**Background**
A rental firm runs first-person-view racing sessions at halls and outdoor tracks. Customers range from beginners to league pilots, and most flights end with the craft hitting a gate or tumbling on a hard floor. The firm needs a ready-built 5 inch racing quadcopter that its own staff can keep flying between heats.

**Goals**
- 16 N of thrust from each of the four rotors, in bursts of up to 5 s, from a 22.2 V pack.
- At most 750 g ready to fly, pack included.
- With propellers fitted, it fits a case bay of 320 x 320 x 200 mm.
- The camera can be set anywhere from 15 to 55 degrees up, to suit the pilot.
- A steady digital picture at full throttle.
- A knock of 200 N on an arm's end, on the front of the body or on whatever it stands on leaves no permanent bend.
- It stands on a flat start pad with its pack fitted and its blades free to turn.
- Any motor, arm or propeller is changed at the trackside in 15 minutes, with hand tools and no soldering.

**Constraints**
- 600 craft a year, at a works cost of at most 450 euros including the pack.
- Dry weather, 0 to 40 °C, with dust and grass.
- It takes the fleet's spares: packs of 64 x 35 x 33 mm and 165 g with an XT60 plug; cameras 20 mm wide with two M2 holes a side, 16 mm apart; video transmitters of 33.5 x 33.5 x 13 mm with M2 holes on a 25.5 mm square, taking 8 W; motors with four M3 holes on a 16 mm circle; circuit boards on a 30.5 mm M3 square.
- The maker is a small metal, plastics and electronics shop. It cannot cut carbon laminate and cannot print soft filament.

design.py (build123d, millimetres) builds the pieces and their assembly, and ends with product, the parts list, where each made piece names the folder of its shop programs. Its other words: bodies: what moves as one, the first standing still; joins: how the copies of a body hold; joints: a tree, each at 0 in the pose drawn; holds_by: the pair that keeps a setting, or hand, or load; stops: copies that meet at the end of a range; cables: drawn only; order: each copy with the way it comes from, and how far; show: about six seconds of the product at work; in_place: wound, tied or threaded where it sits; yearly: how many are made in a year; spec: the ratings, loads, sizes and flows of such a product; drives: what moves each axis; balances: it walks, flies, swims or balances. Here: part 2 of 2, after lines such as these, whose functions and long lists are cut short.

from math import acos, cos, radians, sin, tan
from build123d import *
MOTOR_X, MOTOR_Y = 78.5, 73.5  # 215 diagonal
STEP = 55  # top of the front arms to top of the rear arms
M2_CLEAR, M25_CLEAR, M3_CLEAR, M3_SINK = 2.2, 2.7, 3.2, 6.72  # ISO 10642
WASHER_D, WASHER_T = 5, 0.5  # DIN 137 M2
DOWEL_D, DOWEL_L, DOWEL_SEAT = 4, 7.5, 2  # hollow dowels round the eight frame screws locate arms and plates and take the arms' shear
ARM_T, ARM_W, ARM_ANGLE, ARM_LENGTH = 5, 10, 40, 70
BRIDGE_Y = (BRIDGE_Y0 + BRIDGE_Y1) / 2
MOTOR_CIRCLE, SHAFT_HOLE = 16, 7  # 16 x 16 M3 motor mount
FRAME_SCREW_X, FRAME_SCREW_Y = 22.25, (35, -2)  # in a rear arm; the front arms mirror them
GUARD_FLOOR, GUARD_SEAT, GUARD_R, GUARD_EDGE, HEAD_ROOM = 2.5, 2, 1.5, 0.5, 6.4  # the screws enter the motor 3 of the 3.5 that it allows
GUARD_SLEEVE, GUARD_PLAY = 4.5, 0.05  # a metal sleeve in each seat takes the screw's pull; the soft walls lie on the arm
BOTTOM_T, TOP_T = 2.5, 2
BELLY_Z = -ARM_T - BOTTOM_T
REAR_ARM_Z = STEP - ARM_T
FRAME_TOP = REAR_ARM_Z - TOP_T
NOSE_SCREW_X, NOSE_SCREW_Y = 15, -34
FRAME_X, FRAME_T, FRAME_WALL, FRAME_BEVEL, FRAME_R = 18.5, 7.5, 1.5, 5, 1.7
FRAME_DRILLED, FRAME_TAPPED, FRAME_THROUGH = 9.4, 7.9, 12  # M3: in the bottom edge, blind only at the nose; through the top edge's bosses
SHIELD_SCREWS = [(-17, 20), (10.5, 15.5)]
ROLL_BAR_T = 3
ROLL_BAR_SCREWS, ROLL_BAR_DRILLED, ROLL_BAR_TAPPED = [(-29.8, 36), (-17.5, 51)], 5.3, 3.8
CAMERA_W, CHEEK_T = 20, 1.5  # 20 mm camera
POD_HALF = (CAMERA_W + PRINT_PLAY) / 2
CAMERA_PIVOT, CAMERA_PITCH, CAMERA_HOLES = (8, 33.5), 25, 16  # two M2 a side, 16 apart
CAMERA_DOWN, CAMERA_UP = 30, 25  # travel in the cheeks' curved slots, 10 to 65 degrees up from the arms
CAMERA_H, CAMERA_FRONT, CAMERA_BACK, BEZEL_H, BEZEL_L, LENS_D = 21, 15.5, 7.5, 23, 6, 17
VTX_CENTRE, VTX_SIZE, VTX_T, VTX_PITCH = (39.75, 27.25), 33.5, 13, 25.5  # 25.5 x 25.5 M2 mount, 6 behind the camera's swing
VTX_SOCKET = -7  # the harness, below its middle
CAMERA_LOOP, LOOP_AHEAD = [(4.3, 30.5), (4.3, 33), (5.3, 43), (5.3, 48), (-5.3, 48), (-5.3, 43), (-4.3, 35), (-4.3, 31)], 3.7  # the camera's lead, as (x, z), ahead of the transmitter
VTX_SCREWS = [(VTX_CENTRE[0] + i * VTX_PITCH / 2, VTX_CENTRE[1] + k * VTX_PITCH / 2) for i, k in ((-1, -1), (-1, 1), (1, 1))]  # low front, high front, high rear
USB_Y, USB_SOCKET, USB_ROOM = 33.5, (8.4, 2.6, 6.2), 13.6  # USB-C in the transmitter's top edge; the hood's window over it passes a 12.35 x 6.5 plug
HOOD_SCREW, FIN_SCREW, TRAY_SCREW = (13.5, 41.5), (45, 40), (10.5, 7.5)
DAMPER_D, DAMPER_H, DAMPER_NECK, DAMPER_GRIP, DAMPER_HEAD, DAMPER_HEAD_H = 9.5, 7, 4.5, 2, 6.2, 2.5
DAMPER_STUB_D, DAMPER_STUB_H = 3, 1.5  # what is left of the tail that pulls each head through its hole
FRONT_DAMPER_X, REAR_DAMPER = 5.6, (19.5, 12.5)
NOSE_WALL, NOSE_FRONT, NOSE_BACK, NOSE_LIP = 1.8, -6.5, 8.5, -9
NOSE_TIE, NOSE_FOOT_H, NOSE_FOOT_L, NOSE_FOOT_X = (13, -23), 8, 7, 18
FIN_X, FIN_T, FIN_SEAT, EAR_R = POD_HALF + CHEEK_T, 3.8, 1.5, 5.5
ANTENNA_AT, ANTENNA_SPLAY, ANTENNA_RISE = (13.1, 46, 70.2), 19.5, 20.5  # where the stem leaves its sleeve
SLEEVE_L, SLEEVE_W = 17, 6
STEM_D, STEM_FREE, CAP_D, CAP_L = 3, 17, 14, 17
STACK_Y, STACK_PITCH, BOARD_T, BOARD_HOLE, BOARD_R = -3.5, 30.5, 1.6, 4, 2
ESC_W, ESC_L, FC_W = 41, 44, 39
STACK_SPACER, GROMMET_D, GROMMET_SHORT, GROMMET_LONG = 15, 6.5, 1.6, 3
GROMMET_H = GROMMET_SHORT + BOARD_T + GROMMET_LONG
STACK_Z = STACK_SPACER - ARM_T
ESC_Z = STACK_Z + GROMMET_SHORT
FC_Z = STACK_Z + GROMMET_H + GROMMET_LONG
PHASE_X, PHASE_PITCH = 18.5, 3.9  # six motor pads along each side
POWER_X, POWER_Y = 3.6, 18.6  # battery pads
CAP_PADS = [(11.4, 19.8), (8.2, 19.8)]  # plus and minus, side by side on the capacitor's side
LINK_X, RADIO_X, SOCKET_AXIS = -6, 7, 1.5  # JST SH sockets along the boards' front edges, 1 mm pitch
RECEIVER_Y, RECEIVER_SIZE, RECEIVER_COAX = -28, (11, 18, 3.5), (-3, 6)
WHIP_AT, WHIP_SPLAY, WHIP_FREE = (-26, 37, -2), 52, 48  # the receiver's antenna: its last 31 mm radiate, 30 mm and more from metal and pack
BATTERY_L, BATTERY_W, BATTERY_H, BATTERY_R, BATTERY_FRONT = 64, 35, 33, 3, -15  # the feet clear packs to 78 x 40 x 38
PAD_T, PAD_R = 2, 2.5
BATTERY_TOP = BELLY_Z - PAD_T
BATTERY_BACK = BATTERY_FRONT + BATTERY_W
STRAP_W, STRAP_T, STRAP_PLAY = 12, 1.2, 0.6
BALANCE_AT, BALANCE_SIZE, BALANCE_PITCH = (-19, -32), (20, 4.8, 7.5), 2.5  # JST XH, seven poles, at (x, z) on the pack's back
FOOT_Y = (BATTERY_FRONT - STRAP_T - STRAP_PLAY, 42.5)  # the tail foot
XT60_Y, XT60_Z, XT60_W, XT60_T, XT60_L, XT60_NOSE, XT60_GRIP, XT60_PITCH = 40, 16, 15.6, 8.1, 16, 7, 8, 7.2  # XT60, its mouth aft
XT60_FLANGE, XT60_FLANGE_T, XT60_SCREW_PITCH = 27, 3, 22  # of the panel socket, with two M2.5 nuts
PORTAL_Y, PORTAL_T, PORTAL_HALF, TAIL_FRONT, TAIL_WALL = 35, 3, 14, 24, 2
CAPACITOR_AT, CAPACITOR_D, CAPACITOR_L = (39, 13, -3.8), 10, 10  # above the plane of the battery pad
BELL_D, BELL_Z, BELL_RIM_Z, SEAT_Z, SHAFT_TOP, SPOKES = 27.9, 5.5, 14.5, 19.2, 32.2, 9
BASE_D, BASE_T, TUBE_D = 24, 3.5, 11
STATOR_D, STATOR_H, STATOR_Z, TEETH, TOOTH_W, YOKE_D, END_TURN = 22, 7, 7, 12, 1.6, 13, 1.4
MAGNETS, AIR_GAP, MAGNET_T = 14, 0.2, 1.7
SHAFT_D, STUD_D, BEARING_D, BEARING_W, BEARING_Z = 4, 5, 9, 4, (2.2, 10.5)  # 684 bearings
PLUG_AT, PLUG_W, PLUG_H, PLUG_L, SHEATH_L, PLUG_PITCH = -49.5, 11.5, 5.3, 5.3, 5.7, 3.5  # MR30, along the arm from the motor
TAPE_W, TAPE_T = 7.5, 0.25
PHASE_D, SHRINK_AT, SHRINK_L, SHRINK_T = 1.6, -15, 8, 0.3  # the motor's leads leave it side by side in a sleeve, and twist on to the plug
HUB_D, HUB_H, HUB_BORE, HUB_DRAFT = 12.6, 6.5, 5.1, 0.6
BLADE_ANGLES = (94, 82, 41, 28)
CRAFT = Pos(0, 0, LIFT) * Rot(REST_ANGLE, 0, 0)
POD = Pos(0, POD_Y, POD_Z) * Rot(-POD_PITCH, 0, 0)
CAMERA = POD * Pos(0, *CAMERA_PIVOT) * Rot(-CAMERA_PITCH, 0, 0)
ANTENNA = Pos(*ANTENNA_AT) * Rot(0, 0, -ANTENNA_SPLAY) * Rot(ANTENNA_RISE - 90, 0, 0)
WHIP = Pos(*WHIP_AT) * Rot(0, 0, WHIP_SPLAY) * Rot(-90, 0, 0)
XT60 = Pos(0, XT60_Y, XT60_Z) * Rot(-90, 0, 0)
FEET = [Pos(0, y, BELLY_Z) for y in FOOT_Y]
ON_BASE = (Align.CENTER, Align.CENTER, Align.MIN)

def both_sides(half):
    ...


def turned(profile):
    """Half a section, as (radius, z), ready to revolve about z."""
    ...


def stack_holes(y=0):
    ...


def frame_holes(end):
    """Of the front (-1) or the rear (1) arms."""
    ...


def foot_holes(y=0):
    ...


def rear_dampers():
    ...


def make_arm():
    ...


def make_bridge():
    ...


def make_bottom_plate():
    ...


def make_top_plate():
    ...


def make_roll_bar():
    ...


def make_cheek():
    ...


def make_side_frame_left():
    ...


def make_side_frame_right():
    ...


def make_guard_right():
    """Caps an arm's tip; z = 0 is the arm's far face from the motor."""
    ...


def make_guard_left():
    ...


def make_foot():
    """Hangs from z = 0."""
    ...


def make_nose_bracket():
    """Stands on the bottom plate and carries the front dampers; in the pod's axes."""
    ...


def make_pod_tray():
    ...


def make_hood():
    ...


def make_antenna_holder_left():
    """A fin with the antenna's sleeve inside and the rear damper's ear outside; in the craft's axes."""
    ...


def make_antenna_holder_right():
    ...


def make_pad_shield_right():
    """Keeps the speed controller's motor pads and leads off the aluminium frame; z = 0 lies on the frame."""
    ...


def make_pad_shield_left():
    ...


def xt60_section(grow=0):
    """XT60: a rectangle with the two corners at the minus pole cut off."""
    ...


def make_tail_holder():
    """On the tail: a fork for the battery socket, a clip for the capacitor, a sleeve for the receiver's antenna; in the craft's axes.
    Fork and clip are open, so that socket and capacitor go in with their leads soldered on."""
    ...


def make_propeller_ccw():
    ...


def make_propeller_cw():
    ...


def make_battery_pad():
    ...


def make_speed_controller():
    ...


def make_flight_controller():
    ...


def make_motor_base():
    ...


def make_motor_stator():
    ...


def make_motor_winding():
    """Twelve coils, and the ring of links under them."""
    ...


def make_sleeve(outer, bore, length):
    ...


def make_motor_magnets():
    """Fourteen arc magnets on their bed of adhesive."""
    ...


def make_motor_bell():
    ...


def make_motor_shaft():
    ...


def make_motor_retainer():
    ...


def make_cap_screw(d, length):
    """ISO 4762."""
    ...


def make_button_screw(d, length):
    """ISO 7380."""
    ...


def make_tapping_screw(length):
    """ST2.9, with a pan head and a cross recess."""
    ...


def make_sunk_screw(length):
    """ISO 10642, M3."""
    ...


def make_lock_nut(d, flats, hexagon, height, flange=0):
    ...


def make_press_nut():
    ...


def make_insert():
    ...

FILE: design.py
def make_nose_tie():
    with BuildPart() as tie:
        with BuildSketch():
            RegularPolygon(2, 6, major_radius=False)
            Circle(1, mode=Mode.SUBTRACT)  # M2
        extrude(amount=CAMERA_W)
    return tie.part


def make_damper():
    ball, neck, head, bore = DAMPER_H / 2, DAMPER_NECK / 2, DAMPER_HEAD / 2, 1
    grip, stub = ball + DAMPER_GRIP, DAMPER_STUB_D / 2
    crown = grip + DAMPER_HEAD_H
    with BuildPart() as damper:
        with BuildSketch(Plane.XZ):
            with BuildLine():
                Polyline((bore, 0), (bore, crown + DAMPER_STUB_H), (stub, crown + DAMPER_STUB_H), (stub, crown), (head, grip + 0.8), (head, grip), (neck, grip), (neck, ball), (head, ball))
                mirror(about=Plane.XZ)
                ThreePointArc((head, ball), (DAMPER_D / 2, 0), (head, -ball))
            make_face()
            Ellipse(DAMPER_D / 2 - 1.5, ball - 1, mode=Mode.SUBTRACT)
        revolve()
    return damper.part


def make_grommet():
    neck, flange = BOARD_HOLE / 2, GROMMET_D / 2
    with BuildPart() as grommet:
        revolve(turned([(1.5, 0), (flange - 0.5, 0), (flange - 0.5, GROMMET_SHORT), (neck, GROMMET_SHORT), (neck, GROMMET_SHORT + BOARD_T), (flange, GROMMET_SHORT + BOARD_T),
                        (flange, GROMMET_H), (1.5, GROMMET_H)]))
    return grommet.part


def make_camera():
    """Looks along -y; the origin is on the axis of its upper screws."""
    middle = -CAMERA_HOLES / 2
    with BuildPart() as camera:
        with BuildSketch(Plane.XZ.offset(-CAMERA_BACK)):
            with Locations((0, middle)):
                RectangleRounded(CAMERA_W, CAMERA_H, 0.8)
        extrude(amount=CAMERA_BACK + 4)
        with Locations(Pos(0, 0, middle) * Rot(90, 0, 0)):
            Cylinder(CAMERA_W / 2 - 1, CAMERA_FRONT - 1, align=ON_BASE)
        with BuildSketch(Plane.XZ.offset(CAMERA_FRONT - BEZEL_L)):
            with Locations((0, middle)):
                RectangleRounded(CAMERA_W - 0.4, BEZEL_H, 8.5)
        extrude(amount=BEZEL_L)
        chamfer(camera.edges().group_by(Axis.Y)[0], 0.6)
        with Locations(Pos(0, -CAMERA_FRONT, middle) * Rot(90, 0, 0)):
            Hole(LENS_D / 2, 3)
            with Locations((-7.2, 8.6, -1.2), (7.2, -8.6, -1.2)):
                Box(4, 3, 2.6, rotation=(0, 0, 45))  # the filter's two catches
        with Locations(*[Pos(side * CAMERA_W / 2, 0, z) * Rot(0, side * 90, 0) for side in (1, -1) for z in (0, -CAMERA_HOLES)]):
            Hole(1, 5)  # M2
    return camera.part


def make_camera_lens():
    with BuildPart() as lens:
        with BuildSketch(Plane.XZ):
            with BuildLine():
                Polyline((0, 2.6), (0, 0), (LENS_D / 2, 0), (LENS_D / 2, 1))
                RadiusArc((LENS_D / 2, 1), (0, 2.6), -24)
            make_face()
        revolve()
    return lens.part


def make_transmitter():
    with BuildPart() as vtx:
        with BuildSketch():
            RectangleRounded(VTX_SIZE, VTX_SIZE, 3)
        extrude(amount=VTX_T / 2, both=True)
        with Locations((0, 0, VTX_T / 2), (0, 0, -VTX_T / 2)):
            with GridLocations(1, 3, 1, 6):
                Box(VTX_SIZE, 1.5, 2, mode=Mode.SUBTRACT)  # cooling grooves
        with GridLocations(VTX_PITCH, VTX_PITCH, 2, 2):
            Cylinder(1, VTX_T, mode=Mode.SUBTRACT)  # M2 from both faces
        with Locations((-VTX_SIZE / 2, VTX_SOCKET, 0)):
            Box(3, 3, 6.5, mode=Mode.SUBTRACT)  # socket of the harness
        with BuildSketch(Plane.XZ.offset(-VTX_SIZE / 2)):
            with Locations((USB_Y - VTX_CENTRE[0], 0)):
                SlotOverall(*USB_SOCKET[:2])  # USB-C, under the hood's window
        extrude(amount=USB_SOCKET[2], mode=Mode.SUBTRACT)
    return vtx.part


def make_antenna_stem(free):
    with BuildPart() as stem:
        with BuildSketch(Plane.XY.offset(free)):
            Circle(STEM_D / 2)
        extrude(amount=-free - SLEEVE_L - 2)
    return stem.part


def make_antenna_cap():
    top, r = STEM_FREE + CAP_L, CAP_D / 2
    with BuildPart() as antenna:
        revolve(turned([(0, STEM_FREE), (2.5, STEM_FREE), (2.5, STEM_FREE + 2), (r - 1.5, STEM_FREE + 2.6), (r, STEM_FREE + 4.2),
                        (r, STEM_FREE + 6.3), (r - 0.3, STEM_FREE + 6.5), (r, STEM_FREE + 6.7), (r - 0.3, top - 0.8), (r - 1.1, top), (0, top)]))
        with Locations((0, 0, top)):
            with PolarLocations(r, 6):
                Box(1.2, 0.7, CAP_L, mode=Mode.SUBTRACT)
    return antenna.part


def make_receiver():
    width, length, height = RECEIVER_SIZE
    with BuildPart() as receiver:
        Box(width, length, height, align=ON_BASE)
        fillet(receiver.edges().filter_by(Axis.X), 0.8)
        with Locations((*RECEIVER_COAX, height)):
            Cylinder(1, 1.2, align=ON_BASE)  # U.FL, for the antenna's lead
    return receiver.part


def make_motor_plug(socket):
    """One half of an MR30 pair, lying along x from the parting."""
    with BuildPart() as plug:
        with BuildSketch(Plane.YZ):
            RectangleRounded(PLUG_W, PLUG_H, 1)
        extrude(amount=PLUG_L)
        with BuildSketch(Plane.YZ):
            with GridLocations(PLUG_PITCH, 1, 3, 1):
                Circle(1)
        extrude(amount=PLUG_L - 1 if socket else 1.2 - PLUG_L, mode=Mode.SUBTRACT if socket else Mode.ADD)
    return plug.part


def make_plug_sheath():
    with BuildPart() as sheath:
        with BuildSketch(Plane.YZ.offset(PLUG_L)):
            RectangleRounded(PLUG_W, PLUG_H, 1)
        extrude(amount=SHEATH_L)
        chamfer(sheath.edges().group_by(Axis.X)[-1], 0.5)
        with BuildSketch(Plane.YZ):
            with GridLocations(PLUG_PITCH, 1, 3, 1):
                Circle(1.2)
        extrude(amount=PLUG_L + SHEATH_L, mode=Mode.SUBTRACT)
    return sheath.part


def make_lead_sleeve():
    with BuildPart() as sleeve:
        with BuildSketch(Plane.YZ):
            SlotCenterToCenter(2 * PHASE_D, PHASE_D + 2 * SHRINK_T)
            SlotCenterToCenter(2 * PHASE_D, PHASE_D, mode=Mode.SUBTRACT)
        extrude(amount=-SHRINK_L)
    return sleeve.part


def make_tape():
    low = -ARM_T - PLUG_H / 2
    inside = both_sides([(ARM_W / 2, low), (PLUG_W / 2, -PLUG_H / 2), (PLUG_W / 2, PLUG_H / 2 - 0.6), (PLUG_W / 2 - 0.6, PLUG_H / 2)])
    with BuildPart() as tape:
        with BuildSketch(Plane.YZ):
            Polygon(*inside, align=None)
            offset(amount=TAPE_T)
            Polygon(*inside, align=None, mode=Mode.SUBTRACT)
        extrude(amount=TAPE_W / 2, both=True)
    return tape.part


def make_battery():
    with BuildPart() as battery:
        Box(BATTERY_L, BATTERY_W, BATTERY_H, align=(Align.CENTER, Align.MIN, Align.MAX))
        fillet(battery.edges(), BATTERY_R)
    return battery.part


def make_balance_plug():
    """Hangs down from the face that its wires enter."""
    with BuildPart() as plug:
        Box(*BALANCE_SIZE, align=(Align.CENTER, Align.CENTER, Align.MAX))
        with Locations((0, 0, -BALANCE_SIZE[2])):
            with GridLocations(BALANCE_PITCH, 1, 7, 1):
                Box(1, 1, 5, align=ON_BASE, mode=Mode.SUBTRACT)
    return plug.part


def make_strap():
    """Over the bottom plate and round the pack; drawn as (y, z) of the craft."""
    with BuildSketch(mode=Mode.PRIVATE) as inside:
        with Locations((BATTERY_FRONT, -ARM_T)):
            Rectangle(BATTERY_W, BOTTOM_T + PAD_T + BATTERY_H, align=(Align.MIN, Align.MAX))
        fillet(inside.vertices().group_by(Axis.Y)[0], BATTERY_R)
    with BuildPart() as strap:
        with BuildSketch():
            offset(inside.sketch, STRAP_T)
            add(inside.sketch, mode=Mode.SUBTRACT)
        extrude(amount=STRAP_W / 2, both=True)
    return strap.part


def make_power_socket():
    """Its mouth is at z = 0."""
    with BuildPart() as shroud:
        extrude(xt60_section(), XT60_L, dir=(0, 0, -1))
        with BuildSketch(Plane.XY.offset(PORTAL_Y - XT60_Y)):
            RectangleRounded(XT60_FLANGE, XT60_T, 2)
            with GridLocations(XT60_SCREW_PITCH, 1, 2, 1):
                Circle(2.5 / 2, mode=Mode.SUBTRACT)  # M2.5
        extrude(amount=-XT60_FLANGE_T)
        extrude(xt60_section(-0.9), XT60_NOSE, dir=(0, 0, -1), mode=Mode.SUBTRACT)
        with Locations((0, 0, -XT60_NOSE)):
            with GridLocations(XT60_PITCH, 1, 2, 1):
                Cylinder(1.75, XT60_NOSE - 1, align=ON_BASE)
    return shroud.part


def make_battery_plug():
    with BuildPart() as plug:
        extrude(xt60_section(), XT60_GRIP, dir=(0, 0, 1))
        extrude(xt60_section(-0.9), XT60_NOSE, dir=(0, 0, -1))
        with Locations((0, 0, -XT60_NOSE)):
            with GridLocations(XT60_PITCH, 1, 2, 1):
                Cylinder(1.75, XT60_NOSE, align=ON_BASE, mode=Mode.SUBTRACT)
    return plug.part


def make_capacitor():
    with BuildPart() as can:
        Cylinder(CAPACITOR_D / 2, CAPACITOR_L, align=ON_BASE)
        fillet(can.edges().group_by(Axis.Z)[-1], 1)
        with Locations((0, 0, CAPACITOR_L)):
            with PolarLocations(0, 2, 45, 180):
                Box(6, 0.4, 0.4, mode=Mode.SUBTRACT)  # vent
    return can.part


# ---------------------------------------------------------------- places, in the craft's axes
SIDES = (1, -1)  # left, right
HANDS = ("Left", "Right")
FLIP = Rot(180, 0, 0)
ROTORS = ("front left", "front right", "rear right", "rear left")
SEATS = [Pos(MOTOR_X, -MOTOR_Y, 0) * Rot(0, 0, -ARM_ANGLE), Pos(-MOTOR_X, -MOTOR_Y, 0) * Rot(0, 0, 180 + ARM_ANGLE),
         Pos(-MOTOR_X, MOTOR_Y, REAR_ARM_Z) * Rot(0, 0, 180 - ARM_ANGLE) * FLIP, Pos(MOTOR_X, MOTOR_Y, REAR_ARM_Z) * Rot(0, 0, ARM_ANGLE) * FLIP]  # x outward, z along the shaft
ARMS = [Pos(0, 0, -ARM_T / 2) * FLIP, Pos(0, 0, -ARM_T / 2) * Rot(0, 0, 180), Pos(0, 0, STEP - ARM_T / 2) * Rot(0, 180, 0), Pos(0, 0, STEP - ARM_T / 2)]
HUBS = [Pos(seat.position) * Pos(0, 0, SEAT_Z if k < 2 else -SEAT_Z - HUB_H) * Rot(0, 0, BLADE_ANGLES[k]) for k, seat in enumerate(SEATS)]
PLUGS = [seat * Pos(PLUG_AT, 0, PLUG_H / 2) for seat in SEATS]
ANTENNAS = [ANTENNA, Pos(-ANTENNA_AT[0], *ANTENNA_AT[1:]) * Rot(0, 0, ANTENNA_SPLAY) * Rot(ANTENNA_RISE - 90, 0, 0)]
POSTS = [Pos(x, y) for x, y in stack_holes(STACK_Y)]
BALANCE_PLUG = Pos(BALANCE_AT[0], BATTERY_BACK + BALANCE_SIZE[1] / 2, BALANCE_AT[1])
CAMERA_SCREWS = [(0, 0), (0, -CAMERA_HOLES)]
FRAME_FACE = FRAME_X + FRAME_T
CHEEK_FACE = POD_HALF + CHEEK_T


def upright(x):
    """A piece drawn as (y, z), with its first face at x."""
    return Plane.YZ.offset(x).location


def across(x, points, inward=False):
    """Screws along x, at plus and minus x: all on the left first."""
    return [Pos(side * x, *point) * Rot(0, side * (-90 if inward else 90), 0) for side in SIDES for point in points]


def motor_screws(angles, depth):
    return [seat * Rot(0, 0, angle) * Pos(MOTOR_CIRCLE / 2, 0, -depth) * FLIP for seat in SEATS for angle in angles]


def copies(piece, places, within=Location()):
    return [CRAFT * within * place * piece for place in places]


if __name__ == "__main__":
    flux_ring = make_sleeve(BELL_D, STATOR_D + 2 * (AIR_GAP + MAGNET_T), BELL_RIM_Z - BELL_Z)
    bearings = [seat * Pos(0, 0, z) for seat in SEATS for z in BEARING_Z]
    insert, short_screw = make_insert(), make_cap_screw(2, 6)
    assembly = Compound(children=[
        CRAFT * Pos(0, 0, BELLY_Z) * make_bottom_plate(),  # Bottom plate-1
        CRAFT * Pos(0, 0, FRAME_TOP) * make_top_plate(),  # Top plate-1
        *copies(make_arm(), ARMS),  # Arm
        *copies(make_bridge(), [Pos(0, -BRIDGE_Y, -ARM_T), Pos(0, BRIDGE_Y, REAR_ARM_Z)]),  # Bridge
        CRAFT * upright(FRAME_X) * make_side_frame_left(),  # Left side frame-1
        CRAFT * upright(-FRAME_X) * Rot(0, 180, 0) * make_side_frame_right(),  # Right side frame-1
        *copies(make_sleeve(DOWEL_D, M3_CLEAR, DOWEL_L), [Pos(x, y, DOWEL_SEAT) * FLIP for x, y in frame_holes(-1)] + [Pos(x, y, FRAME_TOP - DOWEL_SEAT) for x, y in frame_holes(1)]),  # Dowel
        *copies(make_roll_bar(), [upright(FRAME_X - ROLL_BAR_T), upright(-FRAME_X)]),  # Roll bar
        CRAFT * upright(FRAME_FACE - FRAME_WALL) * Rot(0, 180, 0) * make_pad_shield_left(),  # Left pad shield-1
        CRAFT * upright(FRAME_WALL - FRAME_FACE) * make_pad_shield_right(),  # Right pad shield-1
        *copies(make_guard_left(), [SEATS[k] * Pos(0, 0, -ARM_T) * Rot(0, 0, 180) for k in (0, 3)]),  # Left guard
        *copies(make_guard_right(), [SEATS[k] * Pos(0, 0, -ARM_T) for k in (1, 2)]),  # Right guard
        *copies(make_sleeve(GUARD_SLEEVE, M3_CLEAR, GUARD_SEAT), motor_screws((45, -45), ARM_T)),  # Guard sleeve
        *copies(make_foot(), FEET),  # Foot
        CRAFT * POD * make_nose_bracket(),  # Nose bracket-1
        CRAFT * POD * Pos(-CAMERA_W / 2, *NOSE_TIE) * Rot(0, 90, 0) * make_nose_tie(),  # Nose tie-1
        *copies(make_damper(), [POD * Pos(s * FRONT_DAMPER_X, 0, 0) for s in SIDES] + [Pos(x, y, REAR_ARM_Z + DAMPER_H / 2) for x, y in rear_dampers()]),  # Damper
        *copies(make_cheek(), [upright(POD_HALF), upright(-CHEEK_FACE)], POD),  # Cheek
        CRAFT * POD * make_pod_tray(),  # Pod tray-1
        CRAFT * POD * make_hood(),  # Hood-1
        CRAFT * make_antenna_holder_left(),  # Left antenna holder-1
        CRAFT * make_antenna_holder_right(),  # Right antenna holder-1
        *copies(make_antenna_stem(STEM_FREE), ANTENNAS),  # Antenna stem
        *copies(make_antenna_cap(), ANTENNAS),  # Antenna cap
        CRAFT * POD * upright(0) * Pos(*VTX_CENTRE) * make_transmitter(),  # Video transmitter-1
        CRAFT * CAMERA * make_camera(),  # Camera-1
        CRAFT * CAMERA * Pos(0, 3 - CAMERA_FRONT, -CAMERA_HOLES / 2) * Rot(90, 0, 0) * make_camera_lens(),  # Camera lens-1
        CRAFT * Pos(0, STACK_Y, ESC_Z) * make_speed_controller(),  # Speed controller-1
        CRAFT * Pos(0, STACK_Y, FC_Z) * make_flight_controller(),  # Flight controller-1
        *copies(make_grommet(), [post * Pos(0, 0, STACK_Z) for post in POSTS] + [post * Pos(0, 0, STACK_Z + 2 * GROMMET_H) * FLIP for post in POSTS]),  # Grommet
        *copies(make_sleeve(6, 3, STACK_SPACER), [post * Pos(0, 0, -ARM_T) for post in POSTS]),  # Stack spacer
        CRAFT * Pos(0, RECEIVER_Y, -ARM_T) * make_receiver(),  # Receiver-1
        CRAFT * WHIP * make_antenna_stem(WHIP_FREE),  # Receiver antenna-1
        CRAFT * make_tail_holder(),  # Tail holder-1
        CRAFT * XT60 * make_power_socket(),  # Power socket-1
        CRAFT * XT60 * make_battery_plug(),  # Battery plug-1
        CRAFT * Pos(*CAPACITOR_AT) * Rot(90, 0, 0) * make_capacitor(),  # Capacitor-1
        CRAFT * Pos(0, 0, BATTERY_TOP) * make_battery_pad(),  # Battery pad-1
        CRAFT * Pos(0, BATTERY_FRONT, BATTERY_TOP) * make_battery(),  # Battery-1
        CRAFT * BALANCE_PLUG * make_balance_plug(),  # Balance plug-1
        CRAFT * upright(0) * make_strap(),  # Battery strap-1
        *copies(make_motor_base(), SEATS),  # Motor base
        *copies(make_motor_stator(), SEATS),  # Motor stator
        *copies(make_motor_winding(), SEATS),  # Motor winding
        *copies(make_sleeve(BEARING_D, 5.7, BEARING_W), bearings),  # Motor bearing outer ring
        *copies(make_sleeve(5.6, SHAFT_D, BEARING_W), bearings),  # Motor bearing inner ring
        *copies(make_motor_shaft(), SEATS),  # Motor shaft
        *copies(make_motor_retainer(), SEATS),  # Motor retainer
        *copies(make_motor_bell(), SEATS),  # Motor bell
        *copies(flux_ring, [seat * Pos(0, 0, BELL_Z) for seat in SEATS]),  # Motor flux ring
        *copies(make_motor_magnets(), SEATS),  # Motor magnets
        *copies(make_propeller_cw(), HUBS[0::2]),  # Propeller CW
        *copies(make_propeller_ccw(), HUBS[1::2]),  # Propeller CCW
        *copies(make_lock_nut(5, 8, 4, 6, 10), [seat * Pos(0, 0, SEAT_Z + HUB_H) for seat in SEATS]),  # Propeller nut
        *copies(make_motor_plug(False), PLUGS),  # Motor plug
        *copies(make_motor_plug(True), [plug * Rot(0, 0, 180) for plug in PLUGS]),  # Motor socket
        *copies(make_plug_sheath(), [plug * Rot(0, 0, turn) for plug in PLUGS for turn in (0, 180)]),  # Plug sheath
        *copies(make_lead_sleeve(), [seat * Pos(SHRINK_AT, 0, PLUG_H / 2) for seat in SEATS]),  # Motor lead sleeve
        *copies(make_tape(), PLUGS),  # Tape band
        *copies(make_button_screw(3, 10), motor_screws((45, -45), ARM_T + GUARD_SEAT)),  # Guard screw
        *copies(make_button_screw(3, 8), motor_screws((135, -135), ARM_T)),  # Motor screw
        *copies(make_sunk_screw(14), [Pos(x, y, BELLY_Z) * FLIP for x, y in frame_holes(-1)]),  # Belly screw
        *copies(make_button_screw(3, 6), across(FRAME_X - ROLL_BAR_T, ROLL_BAR_SCREWS, inward=True)),  # Roll bar screw
        *copies(make_sunk_screw(35), [post * Pos(0, 0, BELLY_Z) * FLIP for post in POSTS]),  # Stack screw
        *copies(make_lock_nut(3, 5.5, 2.4, 4), [post * Pos(0, 0, STACK_Z + 2 * GROMMET_H) for post in POSTS]),  # Stack nut
        *copies(make_cap_screw(3, 14), [Pos(x, y, STEP) for x, y in frame_holes(1)]),  # Arm screw
        *copies(make_cap_screw(3, 12), [Pos(s * NOSE_SCREW_X, NOSE_SCREW_Y, NOSE_FOOT_H - ARM_T) for s in SIDES]),  # Nose screw
        *copies(make_cap_screw(3, 10), [Pos(0, -BRIDGE_Y, 0), Pos(0, BRIDGE_Y, STEP)]),  # Bridge screw
        *copies(make_press_nut(), [Pos(x, y, z) * FLIP for x, y, z in ((0, -BRIDGE_Y, BELLY_Z), *[(s * NOSE_SCREW_X, NOSE_SCREW_Y, BELLY_Z) for s in SIDES], (0, BRIDGE_Y, FRAME_TOP))]),  # Press nut
        *copies(make_cap_screw(2, 4), across(FRAME_FACE, SHIELD_SCREWS)),  # Shield screw
        *copies(short_screw, across(POD_HALF + NOSE_WALL, [NOSE_TIE]), POD),  # Tie screw
        *copies(make_cap_screw(2, 5), across(CHEEK_FACE, [HOOD_SCREW, TRAY_SCREW]), POD),  # Cheek screw
        *copies(make_sleeve(WASHER_D, M2_CLEAR, WASHER_T), across(CHEEK_FACE, CAMERA_SCREWS), CAMERA),  # Camera washer
        *copies(short_screw, across(CHEEK_FACE + WASHER_T, CAMERA_SCREWS), CAMERA),  # Camera screw
        *copies(short_screw, across(FIN_X + FIN_SEAT, [FIN_SCREW]), POD),  # Holder screw
        *copies(make_tapping_screw(9.5), [Pos(x, y, -ARM_T) for x, y in foot_holes(FOOT_Y[0])]),  # Foot screw
        *copies(make_tapping_screw(13), [Pos(x, y, TAIL_WALL - ARM_T) for x, y in foot_holes(FOOT_Y[1])]),  # Tail screw
        *copies(make_button_screw(2.5, 6), [Pos(s * XT60_SCREW_PITCH / 2, 0, PORTAL_Y + PORTAL_T - XT60_Y) for s in SIDES], XT60),  # Socket screw
        *copies(make_cap_screw(2, 10), across(CHEEK_FACE, VTX_SCREWS[:2]) + across(FIN_X + FIN_SEAT, VTX_SCREWS[2:]), POD),  # Transmitter screw
        *copies(insert, across(FRAME_FACE - FRAME_WALL, SHIELD_SCREWS)),  # Shield insert
        *copies(insert, across(POD_HALF, [HOOD_SCREW, FIN_SCREW]), POD),  # Hood insert
        *copies(insert, across(POD_HALF, [TRAY_SCREW]), POD),  # Tray insert
    ])


def point(x, y, z, within=Location()):
    return [round(v, 3) for v in (CRAFT * within * Pos(x, y, z)).position]


def shift(x, y, z):
    return [round(v, 3) for v in (CRAFT * Pos(x, y, z)).position - CRAFT.position]


def way(x, y, z, within=Location()):
    return [round(v, 4) for v in ((CRAFT * within * Pos(x, y, z)).position - (CRAFT * within).position).normalized()]


def lead(d, finish, corners, first_on="frame"):
    """A cable along straight runs in the craft's axes, bent as gently at each corner as the runs allow."""
    corners = [Vector(c) for c in corners]
    runs = [b - a for a, b in zip(corners, corners[1:])]
    bends = [0, *(tan(acos(min(1, a.normalized().dot(b.normalized()))) / 2) + 0.01 for a, b in zip(runs, runs[1:])), 0]
    through = [[first_on, point(*corners[0]), way(*runs[0])]]
    for k, run in enumerate(runs[1:-1], 1):
        through.append(["frame", point(*(corners[k] + run * (bends[k] / (bends[k] + bends[k + 1])))), way(*run)])
    return {"d": d, "finish": finish, "through": through + [["frame", point(*corners[-1]), way(*runs[-1])]]}


def spot(place, x, y, z):
    return tuple((place * Pos(x, y, z)).position)


def motor_leads():
    """Three phases from each winding to its plug, and from the socket on to the speed controller's pads."""
    leads, end, axis, twist = [], PLUG_L + SHEATH_L, PLUG_H / 2, SHRINK_AT - SHRINK_L
    for k, (seat, plug) in enumerate(zip(SEATS, PLUGS)):
        side = 1 if k in (0, 3) else -1
        for n in (-1, 0, 1):  # -1: the phase farthest from the brace
            y, flat = side * n * PLUG_PITCH, -side * n * PHASE_D
            leads.append(lead(PHASE_D, BLACK, [spot(seat, -YOKE_D / 2 - 1.6, flat, 4.6), spot(seat, SHRINK_AT + 3, flat, axis), spot(seat, twist + 1, flat, axis), spot(seat, twist - 1.5, flat, axis),
                                               spot(seat, twist - 5.5, flat / 2, axis + 1.3 * n * PHASE_D), spot(plug, end + 3, y, 0), spot(plug, end, y, 0), spot(plug, PLUG_L, y, 0)]))
            if k < 2:
                pad = STACK_Y + (n - 1.5) * PHASE_PITCH
                on = [{-1: (27.6, -28, 2.7), 0: (28.6, -27, 2.2), 1: (30, -25, 1.6)}[n], (PHASE_X + 1, pad - 0.5, 3), (PHASE_X, pad, ESC_Z)]
            else:
                pad = STACK_Y + (1.5 - n) * PHASE_PITCH
                on = [{-1: (29.5, 27.5, 45.3), 0: (29.6, 26, 45.6), 1: (29.5, 24, 45.6)}[n], (17, 22.5 - 1.9 * n, 45.3), (17.5, 26 - 2 * n, 35), (20, 25.5 - 1.7 * n, 15.6 + 1.5 * n),
                      (19.5, pad + 3, 16.2 + 1.5 * n), (PHASE_X, pad, ESC_TOP)]
            leads.append(lead(PHASE_D, BLACK, [spot(plug, -PLUG_L, y, 0), spot(plug, -end - 2, y, 0)] + [(side * x, y, z) for x, y, z in on]))
    return leads


def power_leads():
    """Plug to pack, speed controller to socket, the capacitor's twin lead, and the pack's seven balance wires."""
    pole, plug_end, socket_end = XT60_PITCH / 2, XT60_Y + XT60_GRIP, XT60_Y - XT60_L
    can_x, can_y, can_z = CAPACITOR_AT
    tap_x, tap_y, tap_z = BALANCE_PLUG.position
    return [
        lead(3.6, RED, [(-pole, plug_end, XT60_Z), (-pole, 64, XT60_Z), (0, 59, -12), (18, 32, -14), (18, BATTERY_BACK, -14)]),
        lead(3.6, BLACK, [(pole, plug_end, XT60_Z), (pole, 61, XT60_Z), (2, 63, -18), (18, 32, -19), (18, BATTERY_BACK, -19)]),
        *[lead(3.6, colour, [(side * POWER_X, PAD_Y, ESC_TOP + 1.8), (side * pole, socket_end - 4, XT60_Z), (side * pole, socket_end, XT60_Z)]) for side, colour in ((-1, RED), (1, BLACK))],
        *[lead(1.6, BLACK, [(can_x + 1.75 * side, can_y, can_z), (can_x + 1.75 * side, can_y + 9 + 0.9 * side, can_z), (x + 14, 22.5 + 0.9 * side, 3), (x, STACK_Y + y, 4), (x, STACK_Y + y, ESC_Z)])
          for side, (x, y) in zip((-1, 1), CAP_PADS)],
        *[lead(0.8, BLACK if k < 3 else RED, [(tap_x + k, BATTERY_BACK, tap_z + 18), (tap_x + k, tap_y, tap_z + 18), (tap_x + k, tap_y, tap_z + 7),
                                              (tap_x + k * BALANCE_PITCH, tap_y, tap_z + 1.5), (tap_x + k * BALANCE_PITCH, tap_y, tap_z)]) for k in range(-3, 4)]]


def ribbon(colours, corners):
    """Wires side by side at 1 mm pitch."""
    return [lead(0.8, colour, [(x + k - (len(colours) - 1) / 2, y, z) for x, y, z in corners]) for k, colour in enumerate(colours)]


def signal_leads():
    esc_edge, fc_edge = STACK_Y - ESC_L / 2, STACK_Y - FC_W / 2
    below_esc, below_fc, above_fc, loop = ESC_Z - SOCKET_AXIS, FC_Z - SOCKET_AXIS, FC_Z + BOARD_T + SOCKET_AXIS, esc_edge - 5
    front, back, socket = VTX_CENTRE[0] - VTX_SIZE / 2, VTX_CENTRE[0] + VTX_SIZE / 2, VTX_CENTRE[1] + VTX_SOCKET
    (coax_x, coax_y), radio = RECEIVER_COAX, RECEIVER_SIZE[2] - ARM_T
    return [
        *ribbon([WHITE] * 5 + [YELLOW, BLACK, RED], [(LINK_X, esc_edge, below_esc), (LINK_X, loop, below_esc), (LINK_X, loop, below_fc), (LINK_X, fc_edge, below_fc)]),
        *ribbon([WHITE, YELLOW, BLACK, RED], [(RADIO_X, fc_edge, below_fc), (RADIO_X, loop, below_fc), (RADIO_X, loop, 8), (2, loop - 3, 3), (2, loop - 3, radio)]),
        lead(1.1, BLACK, [(coax_x, RECEIVER_Y + coax_y, radio + 0.6), (-9, RECEIVER_Y + coax_y, radio + 0.6), (-9, 12, -2), spot(WHIP, 0, 0, -SLEEVE_L - 6), spot(WHIP, 0, 0, -SLEEVE_L - 2)]),
        # The video harness is 110 long, so that it is plugged in while the pod is still held above; its slack lies folded on the flight controller.
        *ribbon([RED, BLACK, YELLOW, WHITE], [(0, fc_edge, above_fc), (0, loop, above_fc), (0, loop, above_fc + 6), (0, fc_edge - 1, above_fc + 6), (0, fc_edge + 9, above_fc + 2.5), (0, 9, above_fc + 2.5),
                                              (0, 9, above_fc + 8), (0, 3, above_fc + 8), (0, fc_edge + 3, above_fc + 8), spot(POD, 0, front - 3, 0), spot(POD, 0, front - 3, socket), spot(POD, 0, front + 1.5, socket)]),
        # The camera's lead stands in a loop under the hood: it follows the tilt, and is plugged in before the camera goes between the cheeks
        lead(1.1, BLACK, [spot(CAMERA, 4.3, CAMERA_BACK, -1), spot(CAMERA, 4.3, CAMERA_BACK + 2, -1), *[spot(POD, x, front - LOOP_AHEAD, z) for x, z in CAMERA_LOOP],
                          spot(POD, -4.3, front, 31)], first_on="camera"),
        *[lead(1.1, BLACK, [spot(place, 0, 0, -SLEEVE_L - 2), spot(place, 0, 0, -SLEEVE_L - 7), spot(POD, side * 3.5, back + 4, 39), spot(POD, side * 3.5, back, 39)])
          for side, place in zip(SIDES, ANTENNAS)]]


def named(piece, *numbers):
    return [f"{piece}-{n}" for n in numbers]


def each(piece, count):
    return named(piece, *range(1, count + 1))


def put(names, toward, travel=30):
    return {"put": names, "from": toward, "travel": travel}


def from_both_sides(piece, count, travel=15, inward=False):
    half, names = count // 2, each(piece, count)
    return [put(names[:half], RIGHT if inward else LEFT, travel), put(names[half:], LEFT if inward else RIGHT, travel)]


def dowels(hand, end):
    """The two of a side frame in its front (-1) or rear (1) arm."""
    first = 3 + 2 * end + 2 * HANDS.index(hand)
    return named("Dowel", first, first + 1)


def motor_parts(n, turning):
    ring = "Motor bearing inner ring" if turning else "Motor bearing outer ring"
    parts = ("bell", "shaft", "retainer", "flux ring", "magnets") if turning else ("base", "stator", "winding", "lead sleeve")
    return [f"Motor {part}-{n}" for part in parts] + named(ring, 2 * n - 1, 2 * n)


def thread(d, start, end, male=False):
    return {"male": male, "d": d, "pitch": {2: 0.4, 2.5: 0.45, 3: 0.5, 5: 0.8}[d], "from": list(start), "to": list(end)}


def frame_threads(side):
    z = FRAME_SCREW_X - FRAME_X
    return ([thread(3, (side * y, FRAME_TOP - DOWEL_SEAT, z), (side * y, FRAME_TOP - FRAME_TAPPED, z)) for y in FRAME_SCREW_Y]
            + [thread(3, (-side * y, DOWEL_SEAT, z), (-side * y, FRAME_TAPPED, z)) for y in FRAME_SCREW_Y]
            + [thread(3, (side * y, h, 0), (side * y, h, ROLL_BAR_TAPPED)) for y, h in ROLL_BAR_SCREWS])


def made(folder, material, finish):
    return {"folder": folder, "material": material, "finish": finish}

def bought(name, material, finish, grams, **more):
    return {"bought": name, "material": material, "finish": finish, "grams": grams, **more}


UP, DOWN, LEFT, RIGHT, AFT = way(0, 0, 1), way(0, 0, -1), way(1, 0, 0), way(-1, 0, 0), way(0, 1, 0)
POD_UP, POD_DOWN = way(0, 0, 1, POD), way(0, 0, -1, POD)
PLATE = ("aluminium 7075-T6", "black anodised")
PRINTED = ("ASA", "black plastic")  # bears the heat of the transmitter; in a crash the dampers pull out before an ear or a skirt breaks
MOTOR = "brushless outrunner motor 2207, 1960 KV, 40 A, shaft 5"
CAMERA_UNIT, MR30 = "digital FPV camera, 20 mm, with ND filter", "MR30 three-pole connector pair, 30 A"
AERIAL, PACK = "video antenna 5.8 GHz with soft stem and coaxial lead", "lithium polymer battery pack 6S 22.2 V, 1050 mAh, 150 C"
PROPELLERS = ["Propeller CW-1", "Propeller CCW-1", "Propeller CW-2", "Propeller CCW-2"]
GUARDS = ["Left guard-1", "Right guard-1", "Right guard-2", "Left guard-2"]
RED, BLACK, YELLOW, WHITE = "#c8201e plastic", "black rubber", "#e0c020 plastic", "#dcdcdc plastic"
ESC_TOP, PAD_Y = ESC_Z + BOARD_T, STACK_Y + POWER_Y

product = {
    "name": "5 inch FPV racing quadcopter",
    "yearly": 600,
    "pieces": {
        "Arm": made("arm", *PLATE), "Bridge": made("bridge", *PLATE), "Bottom plate": made("bottom_plate", *PLATE), "Top plate": made("top_plate", *PLATE),
        "Roll bar": made("roll_bar", *PLATE), "Cheek": made("cheek", *PLATE),
        "Left side frame": {**made("side_frame_left", "aluminium 7075-T6", "black anodised"), "threads": frame_threads(1)},
        "Right side frame": {**made("side_frame_right", "aluminium 7075-T6", "black anodised"), "threads": frame_threads(-1)},
        "Left guard": made("guard_left", "TPU", "black plastic"), "Right guard": made("guard_right", "TPU", "black plastic"), "Foot": made("foot", "PA6", "black plastic"),
        "Nose bracket": made("nose_bracket", *PRINTED), "Pod tray": made("pod_tray", *PRINTED), "Hood": made("hood", *PRINTED),
        "Left pad shield": made("pad_shield_left", *PRINTED), "Right pad shield": made("pad_shield_right", *PRINTED),
        "Left antenna holder": made("antenna_holder_left", *PRINTED), "Right antenna holder": made("antenna_holder_right", *PRINTED),
        "Tail holder": made("tail_holder", *PRINTED),
        "Propeller CW": made("propeller_cw", "PC", "clear grey"), "Propeller CCW": made("propeller_ccw", "PC", "clear grey"),
        "Battery pad": made("battery_pad", "rubber EPDM", "black rubber"),
        "Speed controller": made("speed_controller", "FR4", "black plastic"), "Flight controller": made("flight_controller", "FR4", "black plastic"),
        "Motor base": bought(MOTOR, "aluminium 7075", "black anodised", 3.2,
                             threads=[thread(3, (x, y, 0), (x, y, BASE_T)) for x, y, _ in (p.position for p in PolarLocations(MOTOR_CIRCLE / 2, 4, 45))]),
        "Motor stator": bought(MOTOR, "silicon steel", "dark grey paint", 7.6), "Motor winding": bought(MOTOR, "copper", "copper", 5.5),
        "Motor bearing outer ring": bought(MOTOR, "steel", "steel", 0.7), "Motor bearing inner ring": bought(MOTOR, "steel", "steel", 0.3),
        "Motor shaft": bought(MOTOR, "titanium", "steel", 1.6, threads=[thread(5, (0, 0, SEAT_Z), (0, 0, SHAFT_TOP), True)]),
        "Motor retainer": bought(MOTOR, "steel", "blackened steel", 0.4), "Motor bell": bought(MOTOR, "aluminium 7075", "#4a4b4e paint", 1.6),
        "Motor flux ring": bought(MOTOR, "steel", "#37383b paint", 5.8), "Motor magnets": bought(MOTOR, "neodymium", "nickel", 5.3),
        "Propeller nut": bought("flanged nylon-insert lock nut M5, low, 6 high", "aluminium", "black anodised", 0.7, threads=[thread(5, (0, 0, 0), (0, 0, 6))]),
        "Camera": bought(CAMERA_UNIT, "aluminium and plastic", "#252628 plastic", 14,
                         threads=[thread(2, (s * CAMERA_W / 2, 0, z), (s * (CAMERA_W / 2 - 5), 0, z)) for s in SIDES for z in (0, -CAMERA_HOLES)]),
        "Camera lens": bought(CAMERA_UNIT, "glass", "#101820 plastic", 1.5),
        "Video transmitter": bought("digital video transmitter 5.8 GHz, 7.4 to 26.4 V, 8 W, finned case", "aluminium", "#3c3d40 paint", 17,
                                    threads=[thread(2, (x, y, s * VTX_T / 2), (x, y, s)) for s in SIDES for x, y, _ in (p.position for p in GridLocations(VTX_PITCH, VTX_PITCH, 2, 2))]),
        "Antenna stem": bought(AERIAL, "TPE", "#2e2f31 rubber", 0.5), "Antenna cap": bought(AERIAL, "plastic", "#2e2f31 plastic", 1.6),
        "Receiver": bought("radio receiver 2.4 GHz, 5 V, with U.FL socket, sleeved", "plastic", "black plastic", 1.2),
        "Receiver antenna": bought("whip antenna 2.4 GHz with soft stem and U.FL lead", "TPE", "#2e2f31 rubber", 0.9),
        "Battery": bought(PACK, "plastic", "#1c1c1e plastic", 164),
        "Balance plug": bought(PACK, "PA6", WHITE, 1),  # hangs free on its wires
        "Battery strap": bought("hook-and-loop battery strap 12 x 200", "fabric", "black fabric", 2.5),
        "Power socket": bought("XT60 panel connector, male, 60 A, with two M2.5 nuts", "PA6", "black plastic", 4.5,
                               threads=[thread(2.5, (x, 0, PORTAL_Y - XT60_Y), (x, 0, PORTAL_Y - XT60_Y - XT60_FLANGE_T)) for x in (XT60_SCREW_PITCH / 2, -XT60_SCREW_PITCH / 2)]),
        "Battery plug": bought("XT60 connector, female, 60 A", "PA6", "black plastic", 3.4),
        "Capacitor": bought("low-ESR polymer capacitor 330 uF 35 V, 10 x 10", "aluminium", "black plastic", 1.5),
        "Motor plug": bought(MR30, "PA6", "#e0b020 plastic", 0.8), "Motor socket": bought(MR30, "PA6", "#e0b020 plastic", 0.8), "Plug sheath": bought(MR30, "PA6", "#8b8b90 plastic", 0.2),
        "Motor lead sleeve": bought(MOTOR, "rubber", "#2e2f31 rubber", 0.05),
        "Tape band": bought("cloth tape, 7.5 wide", "fabric", "#414143 fabric", 0.1),
        "Damper": bought("gimbal damper ball 9.5 x 7 with pull tails, for 4.5 holes", "silicone", "black rubber", 0.45),
        "Grommet": bought("stack grommet M3, for 4 mm holes", "silicone", "#1f6fa8 rubber", 0.15),
        "Stack spacer": bought("aluminium round spacer M3 x 15, threaded, outside 6", "aluminium", "black anodised", 0.9, threads=[thread(3, (0, 0, 0), (0, 0, STACK_SPACER))]),
        "Dowel": bought("hollow dowel for M3, 4 x 3.2 x 7.5", "stainless steel", "steel", 0.27),
        "Guard sleeve": bought("aluminium round spacer M3 x 2, plain, outside 4.5", "aluminium", "black anodised", 0.05),
        "Nose tie": bought("hexagon standoff M2 x 20, female-female, 4 across flats, aluminium", "aluminium", "black anodised", 0.6,
                           threads=[thread(2, (0, 0, 0), (0, 0, 6)), thread(2, (0, 0, CAMERA_W), (0, 0, CAMERA_W - 6))]),
        **{name: {"bought": size, "finish": finish} for name, size, finish in (
            ("Guard screw", "ISO7380 M3x10", "steel"), ("Motor screw", "ISO7380 M3x8", "steel"), ("Belly screw", "ISO10642 M3x14", "blackened steel"),
            ("Roll bar screw", "ISO7380 M3x6", "blackened steel"), ("Stack screw", "ISO10642 M3x35", "blackened steel"), ("Stack nut", "ISO10511 M3", "blackened steel"),
            ("Arm screw", "ISO4762 M3x14", "gold"), ("Nose screw", "ISO4762 M3x12", "gold"), ("Bridge screw", "ISO4762 M3x10", "gold"), ("Press nut", "CLINCH M3", "zinc steel"),
            ("Shield screw", "ISO4762 M2x4", "steel"), ("Tie screw", "ISO4762 M2x6", "blackened steel"), ("Cheek screw", "ISO4762 M2x5", "steel"),
            ("Camera screw", "ISO4762 M2x6", "steel"), ("Holder screw", "ISO4762 M2x6", "blackened steel"), ("Socket screw", "ISO7380 M2.5x6", "blackened steel"),
            ("Transmitter screw", "ISO4762 M2x10", "blackened steel"), ("Shield insert", "INSERT M2x3", "brass"), ("Hood insert", "INSERT M2x3", "brass"),
            ("Tray insert", "INSERT M2x3", "brass"), ("Camera washer", "DIN137 M2", "blackened steel"),
            ("Foot screw", "TAPPING 2.9x9.5", "blackened steel"), ("Tail screw", "TAPPING 2.9x13", "blackened steel"))},
    },
    "bodies": {
        "frame": ["Bottom plate-1"],
        **{f"{name} rotor": motor_parts(n, True) + [PROPELLERS[n - 1], f"Propeller nut-{n}"] for n, name in enumerate(ROTORS, 1)},
        "camera": ["Camera-1", "Camera lens-1", *each("Camera screw", 4), *each("Camera washer", 4)],
    },
    "joins": [
        *[[nut, "Bottom plate-1", "press"] for nut in each("Press nut", 3)], ["Press nut-4", "Top plate-1", "press"],
        *[[dowel, f"{name} side frame-1", "press"] for name in HANDS for dowel in dowels(name, -1) + dowels(name, 1)],
        # The knurled inserts are melted in with a hot iron
        *[[f"Shield insert-{n}", f"{HANDS[n > 2]} pad shield-1", "press"] for n in range(1, 5)],
        *[[insert, host, "press"] for piece, count, host in (("Hood insert", 4, "Hood-1"), ("Tray insert", 2, "Pod tray-1")) for insert in each(piece, count)],
        *[[f"Damper-{n}", host, "snap"] for n in (1, 2) for host in ("Nose bracket-1", "Pod tray-1")],
        *[[f"Damper-{n}", host, "snap"] for n, holder in ((3, "Left"), (4, "Right")) for host in ("Top plate-1", f"{holder} antenna holder-1")],
        *[[f"Grommet-{n}", "Speed controller-1" if n < 5 else "Flight controller-1", "snap"] for n in range(1, 9)],
        ["Antenna stem-1", "Left antenna holder-1", "press"], ["Antenna stem-2", "Right antenna holder-1", "press"], ["Receiver antenna-1", "Tail holder-1", "press"],
        ["Receiver-1", "Bottom plate-1", "glue"], ["Battery pad-1", "Bottom plate-1", "glue"],  # double-sided tape
        ["Capacitor-1", "Tail holder-1", "snap"],
        ["Battery plug-1", "Power socket-1", "press"],  # held by its sprung contacts, and pulled by hand after each flight
        *[[f"Tape band-{n}", other, "glue"] for n in range(1, 5) for other in (f"Arm-{n}", f"Motor plug-{n}")],
        *[["Battery strap-1", other, "tie"] for other in ("Bottom plate-1", "Battery-1")],  # closed by 50 mm of hook and loop, and opened for each charge
    ],
    "joints": [
        *[{"name": name, "type": "hinge", "on": "frame", "moves": f"{name} rotor", "at": point(0, 0, STATOR_Z, seat), "axis": UP} for name, seat in zip(ROTORS, SEATS)],
        {"name": "camera tilt", "type": "hinge", "on": "frame", "moves": "camera", "at": point(0, 0, 0, CAMERA), "axis": RIGHT, "range": [-CAMERA_DOWN, CAMERA_UP],
         "holds_by": ["Camera-1", "Cheek-1"]},  # four screws on lock washers clamp it between the cheeks; they are slackened to set it
    ],
    "stops": [{"joint": "camera tilt", "at": end, "between": ["Camera screw-2", "Cheek-1"]} for end in (-CAMERA_DOWN, CAMERA_UP)],
    # 4.9 mN m an ampere: 20 A steadily; at full throttle 40 A, 30,000 rpm and 16 N. It hovers at 9,000 rpm. Each propeller is driven by friction under its nut, drawn to 0.8 N m.
    "drives": [{"joint": name, "by": [f"Motor stator-{n}", f"Motor magnets-{n}"], "rated": 0.1, "peak": 0.19, "speed": 180000} for n, name in enumerate(ROTORS, 1)],
    "balances": True,
    # Battery rail, 21 to 25.2 V, 60 A steadily for the four motors together and 160 A for 5 s: pack, XT60, two 12 AWG leads, speed controller.
    # A 26 V suppressor and the capacitor, on a twin lead, take the motors' spikes beside the battery pads.
    # Motors: each on one three-phase bridge of the speed controller, by three 20 AWG leads and an MR30: 16 A a lead steadily, 33 A in a burst. No brake or encoder: the idle phase gives the angle.
    # Eight-way link to the flight controller: battery 0.6 A behind a 2 A fuse, ground, current, telemetry, four throttle signals. The gyro is on that board.
    # 5 V from the flight controller's 2 A converter: receiver (four wires; a coaxial lead to its whip on the tail), and 3.3 V for processor, gyro and log memory.
    # Video: 12 V 0.7 A from a converter of its own, ground and a serial pair by the harness; coaxial leads to the camera and both antennas.
    # As on all such racers, the pack has no fuse or cut-out, which would drop the craft: the flight controller measures its volts and amperes and warns the pilot at 21 V.
    # It is charged off the craft, on a balance charger, through its XT60 and its seven-pole plug.
    # Stop: the radio's arming switch, or loss of signal, stops all four bridges; the XT60 isolates.
    "cables": motor_leads() + power_leads() + signal_leads(),
    # Every screw in metal that has no lock nut or wave washer carries a dry locking patch, which the standard names don't say
    # Both boards get their firmware on their test pads, on the bench; then power socket, capacitor and motor sockets are soldered to the speed controller.
    # They go in with it: the socket drops into its fork, the capacitor snaps into its clip. Each signal lead is plugged in with its unit
    # Each damper's head is pulled through its chamfered hole by its tail, one at a time; then the tails are cut off
    "order": [
        {"put": ["Bottom plate-1"]},
        put(each("Press nut", 3), DOWN, 10), put(each("Stack screw", 4), DOWN, 45), put(each("Stack spacer", 4), UP, 40),
        put(["Foot-1"], DOWN), put(each("Foot screw", 2), UP, 15), put(["Tail holder-1"], UP), put(["Foot-2"], DOWN), put(each("Tail screw", 2), UP, 30),
        put(["Receiver-1"], UP), put(["Receiver antenna-1"], way(0, 0, 1, WHIP), 25), put(["Bridge-1"], UP), put(["Bridge screw-1"], UP),
        {"group": "speed controller", "steps": [{"put": ["Speed controller-1"]}, put(named("Grommet", 1, 2, 3, 4), UP, 10)]}, put(["@speed controller"], UP),
        put(["Power socket-1"], UP, 20), put(each("Socket screw", 2), AFT, 15), put(["Capacitor-1"], DOWN, 15),
        {"group": "flight controller", "steps": [{"put": ["Flight controller-1"]}, put(named("Grommet", 5, 6, 7, 8), DOWN, 10)]}, put(["@flight controller"], UP),
        put(each("Stack nut", 4), UP, 10),
        {"group": "nose", "steps": [{"put": ["Nose bracket-1"]}, put(["Nose tie-1"], AFT), *from_both_sides("Tie screw", 2), put(named("Damper", 1, 2), POD_UP, 15)]},
        put(["@nose"], UP, 50), put(each("Nose screw", 2), UP, 15),
        *[step for n, (name, side, out, back) in enumerate(zip(HANDS, SIDES, (LEFT, RIGHT), (RIGHT, LEFT)), 1) for step in (
            {"group": f"{name} shield", "steps": [{"put": [f"{name} pad shield-1"]}, put(named("Shield insert", 2 * n - 1, 2 * n), out, 10)]},
            {"group": f"{name} side", "steps": [
                {"put": [f"{name} side frame-1"]}, put(dowels(name, -1), DOWN, 10), put(dowels(name, 1), UP, 10), put([f"@{name} shield"], back, 15),
                put(named("Shield screw", 2 * n - 1, 2 * n), out, 10), put([f"Roll bar-{n}"], back, 10), put(named("Roll bar screw", 2 * n - 1, 2 * n), back, 10), put([f"Arm-{n}"], DOWN, 10)]},
            {"put": [f"@{name} side"], "path": [shift(0, 0, 1), shift(3 * side, 0, 0), shift(0, 0, 70)]}, put(named("Belly screw", 2 * n - 1, 2 * n), DOWN, 15))],
        put(["Battery pad-1"], DOWN, 10),
        {"group": "top", "steps": [{"put": ["Top plate-1"]}, put(["Press nut-4"], DOWN, 10), put(named("Damper", 3, 4), UP, 15), put(["Bridge-2"], UP, 10), put(["Bridge screw-2"], UP, 15)]},
        put(["@top"], UP), *[step for n in (1, 2) for step in (put([f"Arm-{5 - n}"], UP), put(named("Arm screw", 2 * n - 1, 2 * n), UP, 15))],
        *[step for n, (shaft, far) in enumerate(((UP, DOWN), (UP, DOWN), (DOWN, UP), (DOWN, UP)), 1) for step in (
            put([GUARDS[n - 1]], far, 15), put(named("Guard sleeve", 2 * n - 1, 2 * n), far, 10), put(motor_parts(n, False) + motor_parts(n, True), shaft, 20),
            put(named("Guard screw", 2 * n - 1, 2 * n) + named("Motor screw", 2 * n - 1, 2 * n), far, 15),
            put([f"Motor plug-{n}", f"Motor socket-{n}", *named("Plug sheath", 2 * n - 1, 2 * n)], shaft, 15), {"put": [f"Tape band-{n}"], "in_place": "wound"})],
        {"group": "hood", "steps": [{"put": ["Hood-1"]}, *from_both_sides("Hood insert", 4)]},
        {"group": "tray", "steps": [{"put": ["Pod tray-1"]}, *from_both_sides("Tray insert", 2)]},
        {"group": "pod", "steps": [
            {"put": ["Video transmitter-1"]}, put(["@hood"], POD_UP), put(["@tray"], POD_DOWN), *from_both_sides("Cheek", 2),
            *from_both_sides("Cheek screw", 4), *from_both_sides("Transmitter screw", 4),
            put(["Left antenna holder-1"], LEFT), put(["Right antenna holder-1"], RIGHT),
            put(["Transmitter screw-5", "Holder screw-1"], LEFT, 15), put(["Transmitter screw-6", "Holder screw-2"], RIGHT, 15),
            put(["Camera-1", "Camera lens-1"], way(0, -1, 0, CAMERA), 35), *from_both_sides("Camera washer", 4), *from_both_sides("Camera screw", 4),
            *[put([f"Antenna stem-{n}", f"Antenna cap-{n}"], way(0, 0, 1, place), 25) for n, place in enumerate(ANTENNAS, 1)]]},
        put(["@pod"], POD_UP, 70),
        put(PROPELLERS[:2], UP, 20), put(PROPELLERS[2:], DOWN, 20), put(named("Propeller nut", 1, 2), UP, 10), put(named("Propeller nut", 3, 4), DOWN, 10),
        put(["Battery-1", "Balance plug-1"], DOWN), {"put": ["Battery strap-1"], "in_place": "threaded"}, put(["Battery plug-1"], AFT, 15),
    ],
    "show": [
        {"move": {"camera tilt": -25}, "seconds": 1},
        {"move": {name: 120 * hand for name, hand in zip(ROTORS, (-1, 1, -1, 1))}, "seconds": 1},
        {"move": {name: 2880 * hand for name, hand in zip(ROTORS, (-1, 1, -1, 1))}, "seconds": 3.5, "steady": True},
        {"move": {"camera tilt": 0}, "seconds": 1},
    ],
    "spec": {
        "grams": 560,
        "volts": 22.2,
        "mates": [["Arm-1", f"PCD {MOTOR_CIRCLE}"], ["Bottom plate-1", f"holes {STACK_PITCH}"]],
        "loads": [{"on": f"Motor base-{n}", "newtons": 16, "way": UP} for n in range(1, 5)],  # full thrust
    },
}
